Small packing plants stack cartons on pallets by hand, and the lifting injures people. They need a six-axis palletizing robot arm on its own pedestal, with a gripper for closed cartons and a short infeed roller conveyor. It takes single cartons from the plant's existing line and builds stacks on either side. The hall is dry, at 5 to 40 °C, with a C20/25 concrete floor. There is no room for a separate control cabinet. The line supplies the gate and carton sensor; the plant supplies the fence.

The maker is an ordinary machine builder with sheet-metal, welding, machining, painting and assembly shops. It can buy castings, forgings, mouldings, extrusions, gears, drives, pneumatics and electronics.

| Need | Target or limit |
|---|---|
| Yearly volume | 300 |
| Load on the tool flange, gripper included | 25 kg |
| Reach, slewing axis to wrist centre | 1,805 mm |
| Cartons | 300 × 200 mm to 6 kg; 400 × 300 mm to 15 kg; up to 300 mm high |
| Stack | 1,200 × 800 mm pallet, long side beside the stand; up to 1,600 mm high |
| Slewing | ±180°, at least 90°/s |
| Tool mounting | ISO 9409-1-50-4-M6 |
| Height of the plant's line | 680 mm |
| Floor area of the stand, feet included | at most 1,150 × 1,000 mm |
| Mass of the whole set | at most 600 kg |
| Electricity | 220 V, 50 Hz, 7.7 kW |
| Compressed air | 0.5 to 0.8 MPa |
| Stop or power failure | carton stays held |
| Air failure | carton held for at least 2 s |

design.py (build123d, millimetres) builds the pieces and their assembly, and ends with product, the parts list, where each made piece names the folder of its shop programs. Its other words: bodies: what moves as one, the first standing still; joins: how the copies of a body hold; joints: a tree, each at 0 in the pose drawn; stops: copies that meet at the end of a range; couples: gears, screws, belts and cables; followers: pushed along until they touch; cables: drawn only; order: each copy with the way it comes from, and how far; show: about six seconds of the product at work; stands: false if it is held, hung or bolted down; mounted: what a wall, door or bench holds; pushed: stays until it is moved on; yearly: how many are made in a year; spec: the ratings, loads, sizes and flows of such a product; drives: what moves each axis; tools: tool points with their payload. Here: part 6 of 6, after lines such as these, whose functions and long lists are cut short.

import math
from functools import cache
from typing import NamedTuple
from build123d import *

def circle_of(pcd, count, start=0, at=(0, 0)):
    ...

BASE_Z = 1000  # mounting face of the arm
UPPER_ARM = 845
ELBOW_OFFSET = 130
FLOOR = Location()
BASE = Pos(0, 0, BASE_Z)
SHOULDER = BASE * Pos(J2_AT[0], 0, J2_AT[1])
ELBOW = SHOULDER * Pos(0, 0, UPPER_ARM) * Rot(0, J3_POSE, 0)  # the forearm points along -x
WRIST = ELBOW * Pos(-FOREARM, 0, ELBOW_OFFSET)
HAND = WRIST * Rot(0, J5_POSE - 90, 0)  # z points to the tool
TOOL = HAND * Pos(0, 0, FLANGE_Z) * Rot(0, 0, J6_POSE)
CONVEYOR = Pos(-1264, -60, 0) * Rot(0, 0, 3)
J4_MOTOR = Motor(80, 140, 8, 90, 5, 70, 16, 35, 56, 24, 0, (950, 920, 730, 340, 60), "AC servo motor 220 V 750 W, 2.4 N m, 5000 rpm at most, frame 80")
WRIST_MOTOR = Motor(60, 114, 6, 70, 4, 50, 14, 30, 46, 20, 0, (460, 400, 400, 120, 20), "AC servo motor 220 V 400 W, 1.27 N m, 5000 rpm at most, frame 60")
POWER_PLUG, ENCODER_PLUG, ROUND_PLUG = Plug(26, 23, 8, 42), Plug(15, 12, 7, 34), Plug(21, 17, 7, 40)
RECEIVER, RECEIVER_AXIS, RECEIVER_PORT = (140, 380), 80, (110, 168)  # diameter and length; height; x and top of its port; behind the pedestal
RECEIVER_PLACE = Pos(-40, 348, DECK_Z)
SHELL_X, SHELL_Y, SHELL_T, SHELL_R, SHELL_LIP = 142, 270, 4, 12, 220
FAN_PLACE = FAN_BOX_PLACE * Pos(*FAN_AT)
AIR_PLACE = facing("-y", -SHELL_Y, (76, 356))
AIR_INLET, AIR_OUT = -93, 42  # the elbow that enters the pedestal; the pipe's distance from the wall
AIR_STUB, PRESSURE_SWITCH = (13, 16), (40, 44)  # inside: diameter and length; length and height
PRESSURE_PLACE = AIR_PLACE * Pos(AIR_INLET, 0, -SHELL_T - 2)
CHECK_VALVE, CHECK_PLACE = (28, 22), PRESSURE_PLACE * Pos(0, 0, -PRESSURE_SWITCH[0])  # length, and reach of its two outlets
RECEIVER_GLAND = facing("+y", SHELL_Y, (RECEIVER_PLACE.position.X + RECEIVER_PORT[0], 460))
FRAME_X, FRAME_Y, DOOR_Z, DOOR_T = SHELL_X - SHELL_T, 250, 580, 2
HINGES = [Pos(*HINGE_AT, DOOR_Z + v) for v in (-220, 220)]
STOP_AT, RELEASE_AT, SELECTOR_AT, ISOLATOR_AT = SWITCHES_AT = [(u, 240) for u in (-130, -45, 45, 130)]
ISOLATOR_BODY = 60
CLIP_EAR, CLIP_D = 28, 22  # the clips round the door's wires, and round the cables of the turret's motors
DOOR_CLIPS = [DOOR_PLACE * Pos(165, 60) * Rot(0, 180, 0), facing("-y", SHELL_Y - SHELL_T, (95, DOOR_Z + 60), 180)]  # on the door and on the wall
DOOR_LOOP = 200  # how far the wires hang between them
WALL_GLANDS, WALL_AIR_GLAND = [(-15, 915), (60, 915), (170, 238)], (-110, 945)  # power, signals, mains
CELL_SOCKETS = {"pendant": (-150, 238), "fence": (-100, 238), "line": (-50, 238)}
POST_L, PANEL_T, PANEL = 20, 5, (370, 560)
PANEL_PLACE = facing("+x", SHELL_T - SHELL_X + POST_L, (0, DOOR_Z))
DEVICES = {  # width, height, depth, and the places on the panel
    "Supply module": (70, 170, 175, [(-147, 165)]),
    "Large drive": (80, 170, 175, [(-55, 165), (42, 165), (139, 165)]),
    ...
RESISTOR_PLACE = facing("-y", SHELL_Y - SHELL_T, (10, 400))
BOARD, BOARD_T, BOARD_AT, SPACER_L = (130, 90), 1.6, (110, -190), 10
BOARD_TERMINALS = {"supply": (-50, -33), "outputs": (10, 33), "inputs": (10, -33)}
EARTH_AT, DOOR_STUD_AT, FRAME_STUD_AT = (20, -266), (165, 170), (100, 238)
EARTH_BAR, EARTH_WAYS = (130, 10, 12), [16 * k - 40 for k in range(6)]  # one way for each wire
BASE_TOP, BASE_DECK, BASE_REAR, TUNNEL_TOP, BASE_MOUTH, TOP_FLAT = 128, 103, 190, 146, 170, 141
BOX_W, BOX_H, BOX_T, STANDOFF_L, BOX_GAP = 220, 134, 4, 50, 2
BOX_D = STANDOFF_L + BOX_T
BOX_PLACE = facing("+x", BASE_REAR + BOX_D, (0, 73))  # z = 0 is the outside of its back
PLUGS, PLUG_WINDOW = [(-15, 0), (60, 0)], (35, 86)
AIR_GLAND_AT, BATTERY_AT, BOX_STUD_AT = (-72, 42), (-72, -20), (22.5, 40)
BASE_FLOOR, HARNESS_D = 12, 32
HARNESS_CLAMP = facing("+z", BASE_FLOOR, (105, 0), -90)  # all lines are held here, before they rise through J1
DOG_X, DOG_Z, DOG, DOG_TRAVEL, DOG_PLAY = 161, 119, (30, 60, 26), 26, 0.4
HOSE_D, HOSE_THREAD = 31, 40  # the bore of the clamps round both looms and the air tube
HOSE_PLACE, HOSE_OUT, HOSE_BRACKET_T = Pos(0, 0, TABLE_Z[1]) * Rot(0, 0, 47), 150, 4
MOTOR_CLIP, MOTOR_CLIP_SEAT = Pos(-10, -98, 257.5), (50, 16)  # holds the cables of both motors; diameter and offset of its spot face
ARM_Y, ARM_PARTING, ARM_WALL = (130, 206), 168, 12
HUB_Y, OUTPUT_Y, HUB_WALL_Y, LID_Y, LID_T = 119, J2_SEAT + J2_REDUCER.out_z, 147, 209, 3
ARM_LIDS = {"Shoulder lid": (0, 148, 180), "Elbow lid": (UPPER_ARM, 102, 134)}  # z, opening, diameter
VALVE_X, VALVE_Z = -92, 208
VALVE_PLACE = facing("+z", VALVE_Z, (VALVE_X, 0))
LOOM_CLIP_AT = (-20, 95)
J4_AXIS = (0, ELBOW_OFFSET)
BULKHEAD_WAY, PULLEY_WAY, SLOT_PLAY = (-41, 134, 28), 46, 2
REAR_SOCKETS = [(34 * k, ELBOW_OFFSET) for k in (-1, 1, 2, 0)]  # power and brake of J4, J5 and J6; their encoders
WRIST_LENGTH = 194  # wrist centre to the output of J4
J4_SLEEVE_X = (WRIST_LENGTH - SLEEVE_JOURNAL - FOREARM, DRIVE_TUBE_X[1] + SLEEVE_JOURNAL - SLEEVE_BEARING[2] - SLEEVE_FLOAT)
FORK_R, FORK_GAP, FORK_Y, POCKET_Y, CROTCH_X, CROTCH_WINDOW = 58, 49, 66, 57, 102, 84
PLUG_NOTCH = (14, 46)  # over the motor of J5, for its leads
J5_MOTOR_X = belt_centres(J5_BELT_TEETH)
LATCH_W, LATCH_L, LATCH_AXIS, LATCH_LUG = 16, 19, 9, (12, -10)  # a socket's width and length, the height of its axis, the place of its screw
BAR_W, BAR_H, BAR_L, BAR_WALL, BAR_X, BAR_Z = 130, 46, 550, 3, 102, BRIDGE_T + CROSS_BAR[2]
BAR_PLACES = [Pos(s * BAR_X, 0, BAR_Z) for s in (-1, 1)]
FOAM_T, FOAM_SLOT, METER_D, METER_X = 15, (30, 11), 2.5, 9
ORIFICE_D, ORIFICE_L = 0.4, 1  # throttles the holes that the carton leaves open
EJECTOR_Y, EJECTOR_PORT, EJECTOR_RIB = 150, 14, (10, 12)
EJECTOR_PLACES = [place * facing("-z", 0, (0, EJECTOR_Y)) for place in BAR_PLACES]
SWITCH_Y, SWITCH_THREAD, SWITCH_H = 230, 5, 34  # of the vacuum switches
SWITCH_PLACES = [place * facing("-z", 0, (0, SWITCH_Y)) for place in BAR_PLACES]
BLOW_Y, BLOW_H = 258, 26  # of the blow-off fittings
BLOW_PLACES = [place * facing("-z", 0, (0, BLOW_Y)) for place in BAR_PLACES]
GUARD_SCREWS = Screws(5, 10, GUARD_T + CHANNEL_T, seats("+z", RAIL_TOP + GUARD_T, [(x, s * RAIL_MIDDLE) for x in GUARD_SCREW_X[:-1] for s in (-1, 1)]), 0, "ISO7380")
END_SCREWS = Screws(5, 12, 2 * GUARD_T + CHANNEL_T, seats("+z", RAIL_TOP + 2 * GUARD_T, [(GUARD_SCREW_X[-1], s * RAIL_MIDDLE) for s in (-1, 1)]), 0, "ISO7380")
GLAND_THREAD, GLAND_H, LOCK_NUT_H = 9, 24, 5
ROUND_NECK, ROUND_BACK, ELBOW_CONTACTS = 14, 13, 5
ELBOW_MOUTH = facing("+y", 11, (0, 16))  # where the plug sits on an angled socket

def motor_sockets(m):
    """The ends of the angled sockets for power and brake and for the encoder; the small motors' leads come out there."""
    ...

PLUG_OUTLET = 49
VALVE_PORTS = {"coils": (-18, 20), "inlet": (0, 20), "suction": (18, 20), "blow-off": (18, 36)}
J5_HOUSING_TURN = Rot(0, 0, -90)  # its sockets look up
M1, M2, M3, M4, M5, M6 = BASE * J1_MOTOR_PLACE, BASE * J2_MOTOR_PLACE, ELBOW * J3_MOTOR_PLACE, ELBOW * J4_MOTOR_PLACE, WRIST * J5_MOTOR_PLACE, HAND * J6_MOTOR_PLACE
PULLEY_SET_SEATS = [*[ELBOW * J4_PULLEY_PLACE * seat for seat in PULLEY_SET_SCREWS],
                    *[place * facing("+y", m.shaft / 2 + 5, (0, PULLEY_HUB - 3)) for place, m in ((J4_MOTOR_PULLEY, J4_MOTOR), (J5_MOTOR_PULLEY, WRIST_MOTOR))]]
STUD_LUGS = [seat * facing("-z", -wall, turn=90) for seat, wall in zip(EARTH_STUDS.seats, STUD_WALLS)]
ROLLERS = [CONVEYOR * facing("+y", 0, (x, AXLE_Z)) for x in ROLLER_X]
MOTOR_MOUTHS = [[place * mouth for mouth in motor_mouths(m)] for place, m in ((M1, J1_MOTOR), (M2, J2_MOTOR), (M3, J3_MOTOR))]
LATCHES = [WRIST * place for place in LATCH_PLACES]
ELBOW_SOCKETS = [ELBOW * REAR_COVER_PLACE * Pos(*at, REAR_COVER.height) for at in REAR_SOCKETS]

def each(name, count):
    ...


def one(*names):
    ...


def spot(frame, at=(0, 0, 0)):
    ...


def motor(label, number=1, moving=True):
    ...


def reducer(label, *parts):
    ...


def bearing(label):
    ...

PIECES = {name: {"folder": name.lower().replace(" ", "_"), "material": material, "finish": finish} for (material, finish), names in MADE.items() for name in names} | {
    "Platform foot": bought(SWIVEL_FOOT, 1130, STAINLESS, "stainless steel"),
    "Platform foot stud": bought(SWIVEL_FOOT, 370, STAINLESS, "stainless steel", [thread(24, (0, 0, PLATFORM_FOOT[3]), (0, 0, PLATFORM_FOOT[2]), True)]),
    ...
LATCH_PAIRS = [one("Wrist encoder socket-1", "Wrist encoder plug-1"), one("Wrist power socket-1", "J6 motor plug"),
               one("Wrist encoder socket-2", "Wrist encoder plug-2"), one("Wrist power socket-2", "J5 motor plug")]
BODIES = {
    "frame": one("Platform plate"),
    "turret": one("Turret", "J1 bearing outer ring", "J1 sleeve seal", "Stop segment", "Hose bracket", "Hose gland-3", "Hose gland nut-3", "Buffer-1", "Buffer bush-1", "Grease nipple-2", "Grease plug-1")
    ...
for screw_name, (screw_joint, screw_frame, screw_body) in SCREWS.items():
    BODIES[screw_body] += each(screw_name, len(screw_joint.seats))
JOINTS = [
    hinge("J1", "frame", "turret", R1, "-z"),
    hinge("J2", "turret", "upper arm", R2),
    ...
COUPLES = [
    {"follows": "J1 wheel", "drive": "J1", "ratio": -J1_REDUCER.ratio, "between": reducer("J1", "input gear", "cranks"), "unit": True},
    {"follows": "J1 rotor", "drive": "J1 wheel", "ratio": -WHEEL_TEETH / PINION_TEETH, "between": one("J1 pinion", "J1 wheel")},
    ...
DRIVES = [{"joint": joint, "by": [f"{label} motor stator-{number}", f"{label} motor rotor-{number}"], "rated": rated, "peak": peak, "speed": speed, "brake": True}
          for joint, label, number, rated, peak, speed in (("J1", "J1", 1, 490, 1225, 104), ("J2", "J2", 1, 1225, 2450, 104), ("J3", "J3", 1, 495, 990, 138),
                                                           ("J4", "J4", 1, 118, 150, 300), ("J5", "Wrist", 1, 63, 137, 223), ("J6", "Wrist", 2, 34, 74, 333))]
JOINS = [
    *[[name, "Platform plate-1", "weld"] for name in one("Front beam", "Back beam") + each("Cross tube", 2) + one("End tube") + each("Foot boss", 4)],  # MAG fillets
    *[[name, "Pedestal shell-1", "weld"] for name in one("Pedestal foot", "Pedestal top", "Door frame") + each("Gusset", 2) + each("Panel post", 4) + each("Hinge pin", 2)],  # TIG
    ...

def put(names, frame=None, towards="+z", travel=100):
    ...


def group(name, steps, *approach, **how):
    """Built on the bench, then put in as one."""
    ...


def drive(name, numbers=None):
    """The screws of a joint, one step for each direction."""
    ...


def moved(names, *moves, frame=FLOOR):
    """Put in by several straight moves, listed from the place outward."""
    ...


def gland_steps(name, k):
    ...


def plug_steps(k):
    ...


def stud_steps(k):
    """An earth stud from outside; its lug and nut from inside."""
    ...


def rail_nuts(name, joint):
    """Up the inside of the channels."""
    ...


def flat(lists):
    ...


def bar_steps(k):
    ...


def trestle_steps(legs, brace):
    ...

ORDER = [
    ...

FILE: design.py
    *group("J4 drive", [put("Bulkhead"), put(motor("J4"), M4, "-z", 50), *drive("J4 motor screw"), put("J4 motor pulley", M4, "+z", 40),
                        put("Pulley set screw-3", PULLEY_SET_SEATS[2], "+z", 12)], ELBOW, "+x", 180),
    *drive("Bulkhead screw"), put(bearing("J4"), ELBOW, "+x", 40), put("J4 pulley", ELBOW, "+x", 40),
    put("Pulley set screw-1", PULLEY_SET_SEATS[0], "+z", 8), put("Pulley set screw-2", PULLEY_SET_SEATS[1], "+z", 8),
    {"put": ["J4 belt-1"], "in_place": "wound"},  # endless: slipped over the pulleys, then tensioned by sliding the motor
    *group("wrist housing", [put("Wrist housing"), put("J4 sleeve", WRIST, "+x", 30)], WRIST, "-x", 760), *drive("J4 output screw"),
    put(bearing("Sleeve"), ELBOW, "+x", 30), put("Crotch lid", WRIST, "-x", 180), *drive("Crotch screw"),
    put("Wrist body", WRIST, "-x", 160), put(each("Adapter dowel", 2), HAND, "+z", 20), put(reducer("J5"), WRIST, "+y", 50), *drive("J5 case screw"), *drive("J5 output screw"),
    put(bearing("J5"), WRIST, "-y", 50), put("Trunnion", WRIST, "-y", 50), *drive("Trunnion screw"), put("J5 pulley", WRIST, "+y", 30), *drive("J5 pulley screw"),
    *group("J5 drive", [put(motor("Wrist", 1)), put("Motor plate", M5, "+z", 40), *drive("J5 motor screw"), put("J5 motor pulley", M5, "+z", 40),
                        put("Pulley set screw-4", PULLEY_SET_SEATS[3], "+z", 12)], WRIST, "+y", 150),
    *drive("Motor plate screw"), {"put": ["J5 belt-1"], "in_place": "wound"},  # as at J4
    *group("J6 drive", [put(motor("Wrist", 2)), put("J6 adapter", M6, "+z", 40), *drive("J6 motor screw")], HAND, "+z", 140), *drive("Adapter screw"),
    put(reducer("J6"), HAND, "+z", 40), *drive("J6 case screw"), *drive("J6 gear screw"), put("Tool flange", TOOL, "+z", 20), *drive("J6 output screw"),
    put(each("Plug plate spacer", 2), WRIST, "-y", 30), put("Plug plate", WRIST, "-y", 30), *drive("Plug plate screw"), *[put(pair, WRIST, "-y", 30) for pair in LATCH_PAIRS], *drive("Wrist socket screw"),
    put("Side cover-1", WRIST, "+y", 50), put("Side cover-2", WRIST, "-y", 50), *drive("Side cover screw"),
    *group("rear cover", [put("Rear cover"), put(each("Elbow power socket", 3) + one("Elbow signal socket"), ELBOW, "+x", 20), put(each("Elbow socket nut", 4), ELBOW, "-x", 70)], ELBOW, "+x", 60),
    *drive("Rear cover screw"), put(each("Round plug", 3) + one("Round signal plug"), ELBOW, "+z", 20), *flat(plug_steps(k) for k in (1, 2, 3)),
    *flat(group(name.lower(), [put(name), *gland_steps("Hose gland", k + 1)], FLOOR, "+y", 40) for k, name in enumerate(ARM_LIDS)), put("Window lid", FLOOR, "+y", 30), *drive("Lid screw"),
    put(each("Standoff", 4), FLOOR, "+x", 20), put("Box gasket", FLOOR, "+x", 70),
    *group("connector box", [put("Connector box"), *stud_steps(3), put(one("Base socket", "Harness plug"), FLOOR, "+x", 40), put(one("Signal socket", "Signal plug"), FLOOR, "+x", 40),
                             *drive("Socket screw"),
                             put(each("Socket nut", 8), FLOOR, "-x", 60), *gland_steps("Air gland", 2), put("Encoder battery", FLOOR, "-x", 70), *drive("Battery screw")], FLOOR, "+x"), *drive("Box screw"),
    {"group": "door", "steps": [put("Door"), put(each("Hinge socket", 2), FLOOR, "+x", 20), *stud_steps(1),
                                put(one("Emergency stop", "Release button", "Brake selector", "Isolator"), FLOOR, "+x", 30),
                                put(one("Stop contacts", "Release contacts", "Selector contacts", "Isolator contacts"), FLOOR, "-x", 30), *drive("Isolator screw"),
                                *drive("Door clip screw"), put("Cable clip-1", FLOOR, "-x", 30), put("Door clip nut", FLOOR, "-x", 30)]},
    {"put": ["@door"], "turn": {"at": spot(HINGES[0]), "axis": [0, 0, 1], "angle": 90}, "path": [[0, 0, 20], [100, 0, 0]]},
    *drive("Door screw"),
    *group("gripper", [put("Cross bar-1"), *flat(group(f"bar {k}", bar_steps(k), TOOL, "+z", 60) for k in (1, 2)), put("Cross bar-2", TOOL, "-z", 60), *drive("Bar screw"),
                       put("Bridge", TOOL, "-z", 60), *drive("Cross bar screw"), put("Flange dowel", TOOL, "-z", 20)], TOOL, "+z", 60), *drive("Bridge screw"),
    *group("conveyor", [
        put("Channel-1"), *[put([f"Roller tube-{k + 1}", f"Roller axle-{k + 1}"], CONVEYOR, "-y", 30) for k in range(len(ROLLERS))], put("Channel-2", CONVEYOR, "-y", 30), *drive("Axle screw"),
        *group("trestle 1", trestle_steps((1, 4), 1), FLOOR, "-z", 40), *group("trestle 2", trestle_steps((2, 3), 2), FLOOR, "-z", 40),
        *[moved(each("Bracket screw", 8)[4 * k:4 * k + 4], (0, 0, -110), (0, y, 0), frame=CONVEYOR) for k, y in enumerate((60, -60))],
        *[moved(each("Bracket nut", 8)[4 * k:4 * k + 4], (0, 0, 15), (0, y, 0), frame=CONVEYOR) for k, y in enumerate((60, -60))],
        put(each("Guard", 2), FLOOR, "+z", 60), *drive("Guard screw"), *rail_nuts("Guard nut", GUARD_SCREWS),
        put("End cover", FLOOR, "+z", 60), *drive("End cover screw"), *rail_nuts("End cover nut", END_SCREWS)], FLOOR, "-x", 300),
]

def cable(d, *stretches, bend=3.4, finish="black rubber"):
    """Stretches of (body, frame, corners); each corner is rounded to so many diameters, or as far as its neighbours allow."""
    path = [(body, (frame * Pos(at)).position) for body, frame, points in stretches for at in points]
    runs = [q - p for (a, p), (b, q) in zip(path, path[1:])]
    through = [(path[0][0], path[0][1], runs[0])]
    for k, ((body, corner), before, after) in enumerate(zip(path[1:], runs, runs[1:])):
        u, v, half = before.normalized(), after.normalized(), math.radians(before.get_angle(after)) / 2
        reach = min(bend * d * math.tan(half), before.length / (2 if k else 1), after.length / (2 if k < len(runs) - 2 else 1))
        if half > 0.01:
            middle = corner + (v - u).normalized() * reach * math.tan(half / 2)
            through += [(body, corner - u * reach, u), (body, middle, u + v), (body, corner + v * reach, v)]
        else:
            through.append((body, corner, u))
    through.append((path[-1][0], path[-1][1], runs[-1]))
    through = [now for now, last in zip(through, [None] + through) if last is None or (now[1] - last[1]).length > 1]
    return {"d": d, "finish": finish, "through": [[body, [round(v, 2) for v in at], [round(v, 4) for v in heading.normalized()]] for body, at, heading in through]}


def terminal(name, end, k=0, aside=0):
    """A terminal at the top (1) or bottom (-1) of a unit on the panel, and the point in front of it where the wiring runs."""
    w, h, depth, places = DEVICES[name]
    u, v = places[k][0] + aside, places[k][1] + end * (h / 2 - 12)
    return [(u, v, PANEL_T + depth), (u, v, WIRING)]


def board_terminal(name):
    u, v = (a + b for a, b in zip(BOARD_AT, BOARD_TERMINALS[name]))
    return [(u, v, PANEL_T + SPACER_L + BOARD_T + 10), (u, v, WIRING)]


def switch_terminal(at, aside, drop=110):
    depth, below = DOOR_DEPTH - 25, ISOLATOR_BODY / 2 if at == ISOLATOR_AT else 22
    return [(at[0] + aside, at[1] - below, depth), (at[0] + aside, at[1] - drop, depth)]


def on_panel(place, points):
    return [tuple((PANEL_PLACE.inverse() * place * Pos(at)).position) for at in points]


def past_hinge(start, k):
    """As wire k of the bundle: through the door's clip, down in a loop, and up through the clip on the wall."""
    a, b = IN_DOOR_CLIP[k]
    (u0, v, w0), (u1, v, w1) = (on_panel(clip, [(0, 0, CLIP_D / 2 + 2.5)])[0] for clip in DOOR_CLIPS)
    door, wall = (u0 + a, w0 + b), (u1 - a, w1 + b)
    return start + [(u, level, w) for (u, w), level in ((door, v + 45), (door, v - DOOR_LOOP + a), (wall, v - DOOR_LOOP + a), (wall, v + 45 - a), ((PANEL[0] / 2, WIRING + b), v + 45 - a))]


def resistor_terminal(end):
    w, h, depth, places = DEVICES["Braking resistor"]
    start, (u, v, level) = on_panel(RESISTOR_PLACE, [(0, end * (h / 2 - 12), depth + out) for out in (0, 35)])
    return [start, (u, v, level), (u, v, WIRING)]


def wall_gland(k):
    """The inner end of a gland in the door frame."""
    u, v = WALL_GLANDS[k][0], WALL_GLANDS[k][1] - DOOR_Z
    return [(u, v, DOOR_DEPTH - GLAND_THREAD), (u, v, WIRING)]


def stud_terminal(k):
    """From the lug of an earth stud in the pedestal to where the wiring runs."""
    start, bend, end = ((PANEL_PLACE.inverse() * STUD_LUGS[k] * Pos(along, 0, 3.5)).position for along in (11, 50, 90))
    return [tuple(start), tuple(bend), (end.X, end.Y, WIRING)]


def wire(d, start, end, finish="grey plastic"):
    return cable(d, ("frame", PANEL_PLACE, start + end[::-1]), finish=finish)


def cell_socket(name, aside=0):
    u, v = CELL_SOCKETS[name][0] + aside, CELL_SOCKETS[name][1] - DOOR_Z
    return [(u, v, DOOR_DEPTH - ROUND_BACK), (u, v, WIRING)]


def earth_terminal(k):
    u, v = EARTH_AT[0] + EARTH_WAYS[k], EARTH_AT[1]
    return [(u, v, PANEL_T + 3), (u, v, WIRING)]


def cores(start, end, colours=("brown", "blue")):
    """Two single cores of 10 mm2."""
    return [wire(6, *[[(u + aside, v, depth) for u, v, depth in points] for points in (start, end)], f"{colour} plastic") for aside, colour in zip((-3.5, 3.5), colours)]


def into_plug(p, mouth, straight):
    """A point straight behind a plug, and its tail."""
    return mouth, [(0, 0, p.length + straight), (0, 0, p.length)]


def through_base(name):
    """Through the clamp in the base, and up the hollow axis of J1."""
    (above, y), x, z = IN_SLEEVE[name], HARNESS_CLAMP.position.X, BASE_FLOOR + HARNESS_D / 2 + 2.5
    return [("frame", BASE, [(x + 30, y, z + above), (above, y, z + above)]), ("turret", BASE, [(above, y, 285)])]


def from_socket(k, row, name):
    y, z = PLUGS[k][0], BOX_PLACE.position.Z + row
    return [("frame", BASE, [(BASE_REAR + BOX_D - 16, y, z), (BASE_REAR + 12, y, z)]), *through_base(name)]


def to_turret_motor(name, *corners):
    """From the hollow axis in a free arch, and through the clip on the table."""
    (aside, above), clip = IN_MOTOR_CLIP[name], MOTOR_CLIP.position
    x, z = clip.X + aside, clip.Z + CLIP_D / 2 + 2.5 + above
    return "turret", BASE, [(26 + aside, -4 - above, 370), (30 + aside, 4 - above, 480 - above), (x, above - 54, 480 - above), (x, above - 54, z), (x, corners[0], z), *corners[1:]]


def up_the_arm(name):
    """From the hollow axis in a free arch to the turret's clamp, under the shoulder and through the upper arm, and in a loop to the top of the elbow."""
    out, inside, (aside, above) = LID_Y + LID_T + GLAND_H, ARM_PARTING - 4, IN_HOSE[name]
    return [("turret", BASE * HOSE_PLACE, [(42 - above, -aside, 175 + above), (HOSE_OUT + above, -aside, 175 + above), (HOSE_OUT + above, -aside, -60 - above)]),
            ("turret", BASE, [(40 + aside, 330, 195 - above), (aside - 60, 400, 290 - above)]), ("turret", SHOULDER, [(aside, out + 140, above)]),
            ("upper arm", SHOULDER, [(aside, out + 26, above), (aside, inside + above, above), (aside, inside + above, UPPER_ARM - above), (aside, out + 26, UPPER_ARM - above)]),
            ("forearm", ELBOW, [(aside, out + 140 + above, -above), (aside, out + 120 + above, 170 + aside), (aside - 180, out + 100, 196 + aside + above)])]


def loom_end(name, x=20):
    return x, LOOM_CLIP_AT[1] + IN_HOSE[name][0], VALVE_Z + HOSE_D / 2 + 2.5


def to_plug(d, loom, k):
    """From a loom's end down into a plug on the rear cover."""
    return cable(d, ("forearm", ELBOW, [loom_end(loom), loom_end(loom, 60)]), ("forearm", *into_plug(ROUND_PLUG, ELBOW_SOCKETS[k] * ELBOW_MOUTH, 32)))


def valve_port(name, out=62):
    x, z = VALVE_PORTS[name]
    return [(x, out, z), (x, 22, z)]


def from_plug(k, aside=0):
    return "forearm", ELBOW_SOCKETS[k], [(0, aside, ELBOW_CONTACTS), (0, aside, -GLAND_THREAD - 6)]


def wrist_lead(d, socket, latch, z, y):
    """From the rear cover through the hollow axis of J4, round the side of the motor of J5, out through its window and up into a socket."""
    side = J5_MOTOR_X + 33
    mouth = [] if REAR_SOCKETS[socket] == J4_AXIS else [(J4_SLEEVE_X[1] + 10, 0, ELBOW_OFFSET + z)]
    return cable(d, from_plug(socket, 0 if mouth else z), ("forearm", ELBOW, [*mouth, (J4_SLEEVE_X[1] - 30, 0, ELBOW_OFFSET + z)]),
                 ("wrist", WRIST, [(WRIST_LENGTH + 25, 0, z), (side, 0, z), (side, -38, z), (side - 6, -49, z), (side - 6, -y, z), (side - 18, -y, -35)]),
                 ("wrist", LATCHES[latch], [(0, -35, LATCH_AXIS), (0, -LATCH_L, LATCH_AXIS)]), bend=3.1)


def flying_lead(d, latch, rise, *stretches):
    return cable(d, ("wrist", LATCHES[latch], [(0, LATCH_L, LATCH_AXIS), (0, rise, LATCH_AXIS)]), *stretches, bend=3.1)


def along_forearm(aside, end):
    """One of the three lines that are tied side by side, from the top of the elbow to its tee over the gripper."""
    hanging = ((10, -15, 275), (-90, -85, 172), (-165, -100, 80), (-275, -105, -20), (-390, -100, -28), (-465, -92, 55), (-520, -88, 140), (-600, -70, 205), (-680, 0, 215))
    return [("forearm", ELBOW, [(x, y - aside, z) for x, y, z in hanging]), ("gripper", TOOL, [(-150, 170 + aside, -300), (-10, 215 + aside, -190), end])]


WIRING, DOOR_DEPTH = 211, FRAME_X - PANEL_PLACE.position.X  # from the panel
EARTH_WIRE, SAFETY_WIRE = "#8fb31c plastic", "yellow plastic"
AXIS_DRIVES = [(name, k) for name in ("Large drive", "Small drive") for k in range(3)]  # J1 to J6
LINK = [(("Supply module", 0), AXIS_DRIVES[0]), (("Supply module", 0), AXIS_DRIVES[3]), *[AXIS_DRIVES[k:k + 2] for k in (0, 1, 3, 4)]]
TAILS = (8, 10, 7, 6, 6, 6)  # from the drives: four cores of 1.5, 2.5, 1 and 0.75 mm2
POWER_LOOM, SIGNAL_LOOM = 16, 12  # round leads of 8, 6, 5, 5 and 4; of 7, 5 and 4
AIR_TUBE = 8  # polyurethane, bore 5.5, from the base to the valve and on to the gripper
IN_SLEEVE = {"power": (-7.6, 2.4), "signal": (7.9, 6.2), "air": (-0.4, 12), "J1": (7.6, -7.9), "J2": (-2.7, -10.2), "J1 encoder": (12.2, -1.5), "J2 encoder": (4, -1.3)}
IN_MOTOR_CLIP = {"J1": (5.5, 0), "J2": (-5.2, 0), "J1 encoder": (0.5, 7), "J2 encoder": (0.5, -7)}
IN_DOOR_CLIP = circle_of(16, 8) + [(-2.2, 0), (2.2, 0)]
IN_HOSE = {"power": (-6.5, 0), "signal": (8, 0), "air": (2, 10.5)}
TEE = (0, EJECTOR_Y + 25, -41)  # over the gripper
SWITCH_TEE, BLOW_TEE = (0, SWITCH_Y, -60), (0, BLOW_Y, -45)
SOCKET_Z = BASE_Z + BOX_PLACE.position.Z

# Rails: 220 V AC, 40 A, from the cord (3 x 6 mm2) through isolator, breaker, filter and two contactors in series to the supply module, in single cores of 10 mm2.
#        310 V DC from the supply module to all six drives, likewise; each drive has its own link fuse. The module's chopper feeds the braking resistor.
#        24 V DC, 10 A, from the power supply behind its 6 A breaker, for the controller, safety relay, fan, brake board, brakes, valve and switches.
#        3.6 V from the battery in the connector box keeps the encoders' counts.
# Earth: the cord, the door, the pedestal, the arm (by the power harness), the filter and the supply module each have a way of their own in the earth bar.
# Motors: J1 to J3 each have a large drive (J2 takes 13 A, 25 A at its peak) and three 40 A poles of the power plug; J4 to J6 a small drive and 10 A poles.
#         From there J1 and J2 have cables of their own; the leads of J3 to J6 run in the power loom, a braided sleeve that ends on the elbow.
#         Each motor has a servo plug of its own (M23 at J1 to J3, M17 on the rear cover), and no encoder shares a plug with a motor's phases.
#         The harness is made up on the bench. Its straight plugs, 26 across at most and the largest first, go from the base through the sleeve of 39
#         and the holes of 40.4; the slit bushes and divisible glands close round it afterwards. The leads of J5 and J6 part again under the wrist's cover.
# Brakes: channels 1 to 6 of the brake board (24 V, 1 A each), on two more cores of each motor's cable. Valve: channels 7 (suction off) and 8 (blow-off), in the power loom.
#         With the arm slung, the key selects one brake and the button frees it while it is held: both 24 V and 0 V pass the button first, then the selector,
#         so neither frees a brake alone. Away from off, the selector also opens an input of the safety relay.
# Encoders: each goes to its drive by the signal harness, then by its own cable (J1, J2) or in the signal loom (J3 to J6).
# Safety: the door's stop button, the pendant (stop, enabling switch, mode key, reset) and the fence (gate switch, outside stop) are two-channel inputs of the safety relay.
#         Stop category 1: its instant output has the controller brake all axes within 0.5 s. Then it drops the brakes' 24 V, and they close in 0.03 s
#         while the motors still hold; at 0.6 s it takes the torque off all six drives and drops both contactors. It needs a reset and both mirror contacts to come back.
#         The resistor's thermal switch trips it too. The fan runs with the 24 V.
# Cooling: the fan draws 130 m3/h through all louvres and the mat, and out by the door's slots; 500 W of losses warm that by 11 K.
# Air, 240 l/min: filter-regulator (0.57 MPa), pressure switch, non-return valve with the receiver, base, along the looms, valve, two ejectors (0.5 MPa; 0.43 on the lowest supply).
#      Without current suction is on and blow-off is shut, so a stop keeps the carton held. A pulse of 0.3 s through the second tube lets it go, and clears the orifices.
#      The controller lifts once both vacuum switches show 23 kPa, and leaves once they show under 2. When the pressure switch opens, the receiver gives 3 s to set the carton down.
#      The bars hold 21 kPa with no carton, 25 on one of 300 x 200, and 30 on one of 400 x 300. That is 820 N, or 660 crosswise; 17 kg need 470 in a stop from full speed.
# J1 twists the cables over 0.72 to 0.84 m, from the clamp in the base to those on the turret: 250 degrees a metre at most, in robot cable that is rated 360. They fill 54% of the bushes.
# The leads of J6 lie in a loose turn round the axis of J5. The door's wires hang in a loop of 440 or more between their clips, which the open door parts by 120.
CABLES = [
    # mains, earth and the DC link, in the pedestal
    cable(16, ("frame", FLOOR, [(240, 800, 8), (240, 520, 8), (240, 470, WALL_GLANDS[2][1]), (240, *WALL_GLANDS[2]), (FRAME_X - GLAND_THREAD, *WALL_GLANDS[2])]), bend=5),
    *[wire(6, past_hinge(switch_terminal(ISOLATOR_AT, 14 * (n + s) - 21, 85), n + s), [(u + 7 * s - 3.5, v, depth) for u, v, depth in end], f"{colour} plastic")
      for n, end in ((0, terminal("Breaker", 1)), (2, wall_gland(2))) for s, colour in enumerate(("brown", "blue"))],
    *cores(terminal("Breaker", -1), terminal("Mains filter", -1)),
    *cores(terminal("Mains filter", 1, aside=10), terminal("Contactor", 1, 0, -10)), *cores(terminal("Contactor", -1, 0, -10), terminal("Contactor", -1, 1, -10)),
    *cores(terminal("Contactor", 1, 1, -10), terminal("Supply module", -1, aside=-5)),
    *[wire(5, start, earth_terminal(k), EARTH_WIRE)
      for k, start in enumerate((terminal("Mains filter", -1, aside=18), terminal("Supply module", -1, aside=-25), wall_gland(0),
                                 past_hinge(on_panel(STUD_LUGS[0], [(11, 0, 3.5), (30, 0, 3.5)]), 4), stud_terminal(1), wall_gland(2)))],
    *flat(cores(terminal(a, 1, j, -10), terminal(b, 1, k, 10), ("red", "black")) for (a, j), (b, k) in LINK),
    wire(8, terminal("Supply module", -1, aside=20), resistor_terminal(1)),
    # 24 V
    wire(6, terminal("Mains filter", 1, aside=-12), terminal("Control breaker", 1)), wire(6, terminal("Control breaker", -1), terminal("Power supply", -1, aside=15)),
    wire(4, terminal("Power supply", 1), terminal("Motion controller", 1, aside=36)), wire(4, terminal("Power supply", 1, aside=8), terminal("Safety relay", 1, aside=15)),
    wire(5, terminal("Safety relay", -1, aside=15), board_terminal("supply")), wire(5, terminal("Motion controller", -1, aside=30), board_terminal("inputs")),

    *[wire(2, terminal("Power supply", 1, aside=-15 + n), [*on_panel(FAN_PLACE, [(60, 0, 30 + n), (70, 0, 30 + n)]), (n - 180, 130, WIRING)], finish)
      for n, finish in ((0, "red plastic"), (3, "black plastic"))],  # fan
    wire(4, terminal("Power supply", 1, aside=20), past_hinge(switch_terminal(RELEASE_AT, -10), 5)),  # 24 V and 0 V to the button
    wire(4, switch_terminal(RELEASE_AT, 10, 50), switch_terminal(SELECTOR_AT, -15, 50)),  # both on to the selector
    wire(4, past_hinge(switch_terminal(SELECTOR_AT, -6, 104), 6), board_terminal("supply")),  # 24 V to the coils' bus
    wire(6, past_hinge(switch_terminal(SELECTOR_AT, 4, 98), 7), board_terminal("outputs")),  # 0 V to the chosen coil
    # the safety circuit
    *[wire(4, start, terminal("Safety relay", end, aside=aside), SAFETY_WIRE) for start, end, aside in (
        (past_hinge(switch_terminal(STOP_AT, 0, 116), 8), 1, 9), (past_hinge(switch_terminal(SELECTOR_AT, 14, 92), 9), 1, 6),
        (resistor_terminal(-1), 1, 3), (terminal("Motion controller", 1, aside=28), 1, -3), (cell_socket("pendant", 4), -1, 9),
        (cell_socket("fence"), -1, 4), *[(terminal("Contactor", end, k, 12), -1, 10 * k + 2.5 * end - 13.5) for k in (0, 1) for end in (1, -1)])],
    *[wire(4, terminal(name, -1, k, 15), terminal("Safety relay", 1, aside=-9 - 6 * (name == "Small drive")), SAFETY_WIRE) for name, k in AXIS_DRIVES],  # safe torque off
    # signals
    *[wire(4, terminal("Motion controller", 1, aside=6 * n - 35), terminal(name, 1, k), "green plastic") for n, (name, k) in enumerate(AXIS_DRIVES)],  # fieldbus
    wire(6, cell_socket("pendant", -4), terminal("Motion controller", -1, aside=-10)), wire(6, cell_socket("line"), terminal("Motion controller", -1, aside=10)),
    wire(4, wall_gland(1), terminal("Motion controller", 1, aside=15)),  # the vacuum switches
    cable(4, ("frame", PRESSURE_PLACE, [(0, PRESSURE_SWITCH[1] + v, -PRESSURE_SWITCH[0] / 2) for v in (0, 40)]),
          ("frame", PANEL_PLACE, [(-190, -125, WIRING), *terminal("Motion controller", -1, aside=-30)[::-1]]), finish="grey plastic"),
    *[wire(d, terminal(name, -1, k, -12), wall_gland(0), "orange plastic") for d, (name, k) in zip(TAILS, AXIS_DRIVES)], wire(7, board_terminal("outputs"), wall_gland(0)),
    *[wire(4, terminal(name, -1, k, 4), wall_gland(1), "green plastic") for name, k in AXIS_DRIVES],
    # the two harnesses, from the pedestal to the base's plugs
    *[cable(d, ("frame", FLOOR, [(FRAME_X - GLAND_THREAD, y, z), (BASE_REAR + BOX_D + PLUG_OUTLET, y, z), (BASE_REAR + BOX_D + PLUG_OUTLET, y, SOCKET_Z - 56)]), bend=85 / d)
      for d, (y, z) in zip((24, 16), WALL_GLANDS)],
    cable(3, ("frame", BASE * BOX_PLACE, [(*BATTERY_AT, -BOX_T - 28), (*BATTERY_AT, -46), (PLUGS[1][0], -32, -46), (PLUGS[1][0], -32, -16)])),
    cable(5, ("frame", STUD_LUGS[2], [(11, 0, 3.5), (42, 0, 3.5), (42, 0, 41)]), ("frame", BASE * BOX_PLACE, [(PLUGS[0][0] + 7, 32, -43), (PLUGS[0][0] + 7, 32, -16)]), finish=EARTH_WIRE),
    # J1 and J2: power with brake, and encoder
    cable(10, *from_socket(0, 0, "J1"), to_turret_motor("J1", -155), ("turret", *into_plug(POWER_PLUG, MOTOR_MOUTHS[0][0], 40)), bend=3.1),
    cable(5, *from_socket(1, 0, "J1 encoder"), to_turret_motor("J1 encoder", -128, (0, -125, 400)), ("turret", *into_plug(ENCODER_PLUG, MOTOR_MOUTHS[0][1], 45)), bend=4),
    cable(11, *from_socket(0, -13, "J2"), to_turret_motor("J2", -125), ("turret", *into_plug(POWER_PLUG, MOTOR_MOUTHS[1][0], 45)), bend=3.1),
    cable(5, *from_socket(1, -10, "J2 encoder"), to_turret_motor("J2 encoder", -140), ("turret", *into_plug(ENCODER_PLUG, MOTOR_MOUTHS[1][1], 70)), bend=6),
    # the looms of J3 to J6, and the air tube beside them
    *[cable(d, *from_socket(k, 6 * k - 28, name), *up_the_arm(name), ("forearm", ELBOW, [loom_end(name, IN_HOSE[name][0] - 180), loom_end(name)]), bend=50 / d)
      for k, (d, name) in enumerate(((POWER_LOOM, "power"), (SIGNAL_LOOM, "signal")))],
    cable(10, ("frame", CHECK_PLACE, [(CHECK_VALVE[1] + out, 0, -CHECK_VALVE[0] / 2) for out in (0, 65)]), ("frame", RECEIVER_GLAND, [(0, 0, -380), (0, 0, RECEIVER_PLACE.position.Y - SHELL_Y)]),
          ("frame", RECEIVER_PLACE, [(RECEIVER_PORT[0], 0, RECEIVER_PORT[1])]), bend=5),
    cable(10, ("frame", CHECK_PLACE, [(0, CHECK_VALVE[1] + out, -CHECK_VALVE[0] / 2) for out in (0, 60)]),
          ("frame", FLOOR, [(105, -220, 540), (105, -220, WALL_AIR_GLAND[1]), (50, *WALL_AIR_GLAND), (215, *WALL_AIR_GLAND), (330, -80, 1010),
                            (335, AIR_GLAND_AT[0], SOCKET_Z + AIR_GLAND_AT[1]), (BASE_REAR + BOX_D - GLAND_THREAD, AIR_GLAND_AT[0], SOCKET_Z + AIR_GLAND_AT[1])]), bend=6),
    cable(AIR_TUBE, ("frame", BASE * BOX_PLACE, [(*AIR_GLAND_AT, -GLAND_THREAD), (*AIR_GLAND_AT, -40)]), ("frame", BASE, [(185, -35, 88), (165, 13, 70)]),
          *through_base("air"), *up_the_arm("air"), ("forearm", ELBOW, [(-170, 85, VALVE_Z + 34)]),
          ("forearm", ELBOW * VALVE_PLACE, valve_port("inlet")), bend=4.5),
    # from the looms' ends on the elbow: J3, the valve, and the plugs of J4 and the wrist
    cable(8, ("forearm", ELBOW, [loom_end("power"), (122, 92, 220), (122, 85, 60), (108, -40, -50)]), ("forearm", *into_plug(POWER_PLUG, MOTOR_MOUTHS[2][0], 32)), bend=4),
    cable(5, ("forearm", ELBOW, [loom_end("signal"), (118, 104, 220), (116, 95, 60), (104, -50, -40)]), ("forearm", *into_plug(ENCODER_PLUG, MOTOR_MOUTHS[2][1], 28)), bend=5),
    cable(4, ("forearm", ELBOW, [loom_end("power", -125)]), ("forearm", ELBOW * VALVE_PLACE, valve_port("coils"))),
    to_plug(6, "power", 0), to_plug(5, "power", 1), to_plug(5, "power", 2), to_plug(7, "signal", 3),
    # behind those plugs: to the motor of J4, and through its hollow axis to the motors of J5 and J6
    *[cable(d, from_plug(k), ("forearm", ELBOW, [*corners, (50, -38, BULKHEAD_WAY[1] + aside), (-60, -37, BULKHEAD_WAY[1] + aside), (-90, -35, 150), (-125, -10, 168)]),
            ("forearm", M4, [(x, y, -165), (x, y, z)]))
      for d, k, corners, aside, (x, y, z) in zip((6, 4), (0, 3), ([], [(84, -34, ELBOW_OFFSET - 5)]), (3, -3), motor_sockets(J4_MOTOR))],
    wrist_lead(4, 3, 0, 2.1, 82), wrist_lead(5, 2, 1, 6.7, 77), wrist_lead(4, 3, 2, -2.1, 73), wrist_lead(5, 1, 3, -6.7, 79),
    *[flying_lead(d, latch, x + rise, ("wrist", WRIST, corners), ("wrist", M5 * J5_HOUSING_TURN, [(x + rise, y, z), (x, y, z)]))
      for d, latch, rise, corners, (x, y, z) in zip((5, 4), (3, 2), (15, 18), ([], [(J5_MOTOR_X - 9, -FORK_Y, PLUG_NOTCH[1] - 4)]), motor_sockets(WRIST_MOTOR))],
    *[flying_lead(d, latch, 35, ("wrist", WRIST, [(u, -out, v) for u, v in ((25, 33), (-33, 33), (-33, -33), (14, -33))]),
                  ("wrist", M6, [(out, y, z + 7)]), ("wrist body", M6, [(x + 12, y, z + 7), (x, y, z)]))
      for d, latch, out, (x, y, z) in zip((5, 4), (1, 0), (80, 74), motor_sockets(WRIST_MOTOR))],
    # air: the supply, the tube along the forearm, and its branches to the ejectors; beside it the blow-off tube and the cable of the vacuum switches
    cable(8, ("frame", AIR_PLACE, [(40, 0, AIR_OUT), (75, 0, AIR_OUT)]), ("frame", FLOOR, [(152, -230, 300), (165, -190, 200), (222, -285, 200), (130, -440, 208), (82, -436, 80), (70, -370, 70)]), bend=6),
    cable(AIR_TUBE, ("forearm", ELBOW * VALVE_PLACE, valve_port("suction", 55)[::-1]), ("forearm", ELBOW, [(35, 55, 228)]), *along_forearm(0, TEE), bend=19),
    cable(6, ("forearm", ELBOW * VALVE_PLACE, valve_port("blow-off", 48)[::-1]), ("forearm", ELBOW, [(30, 48, 244)]), *along_forearm(7, BLOW_TEE), bend=25),
    *[cable(6, ("gripper", TOOL, [BLOW_TEE]), ("gripper", TOOL * place, [(0, 0, BLOW_H + 35), (0, 0, BLOW_H)]), bend=5) for place in BLOW_PLACES],
    *[cable(6, ("gripper", TOOL, [TEE]), ("gripper", TOOL * place, [(0, -25, 75), (0, -25, 40)]), bend=5) for place in EJECTOR_PLACES],
    cable(4, ("forearm", ELBOW, [loom_end("signal"), loom_end("signal", 50), (45, 50, 245)]), *along_forearm(12, SWITCH_TEE), bend=38),
    *[cable(3, ("gripper", TOOL, [SWITCH_TEE]), ("gripper", TOOL * place, [(0, 0, SWITCH_H + 25), (0, 0, SWITCH_H)]), bend=6) for place in SWITCH_PLACES],
]

# The platform is always anchored: its weight alone only just balances the arm at full reach to the rear. A stop there at J2's peak torque pulls 1.6 kN on each front foot.
# The rollers run free. The line before them, with its gate and carton sensor, and the cell's fence belong to the site, and plug into the pedestal's sockets.
product = {
    "name": "Six-axis palletizing robot on a pedestal",
    "yearly": 300,
    "pieces": PIECES,
    "bodies": BODIES,
    "joins": JOINS,
    "joints": JOINTS,
    "couples": COUPLES,
    "followers": [{"joint": "J1 dog", "between": one("Stop dog", "Stop segment"), "pushed": True}],
    "stops": [{"joint": "J1 dog", "at": s * DOG_TRAVEL, "between": ["Stop dog-1", pad]} for s, pad in zip((-1, 1), each("Stop pad", 2))],
    "stands": False,
    "mounted": each("Floor anchor", 8) + each("Platform foot pad", 4),
    "drives": DRIVES,
    "tools": [{"on": "Tool flange-1", "at": spot(TOOL), "payload_kg": 25}],  # the gripper counts against it, which leaves 17 kg for a carton
    "cables": CABLES,
    "order": ORDER,
    "show": [
        {"move": {"J2": -38, "J3": -8, "J5": 46}, "seconds": 1.3},
        {"move": {"J2": -5, "J3": 12, "J5": -7}, "seconds": 0.9},
        {"move": {"J1": 95, "J6": 90}, "seconds": 1.2},
        {"move": {"J2": -60, "J3": 20, "J5": 40}, "seconds": 1.1},
        {"move": {"J1": -90, "J2": 0, "J3": 25, "J4": 40, "J5": -10, "J6": -45}, "seconds": 1.9},
        {"move": {"J1": 0, "J3": 0, "J4": 0, "J5": 0, "J6": 0}, "seconds": 1.1},
    ],
    "spec": {"grams": 515000, "volts": 220, "watts": 7700, "mates": [["Tool flange-1", "PCD 50"]],
             "flows": [{"of": "air", "in": spot(TOOL * place, (METER_X, 0, BAR_H - 1)), "out": spot(TOOL * place, (0, EJECTOR_Y, 1)), "bore": ORIFICE_D} for place in BAR_PLACES]},
}
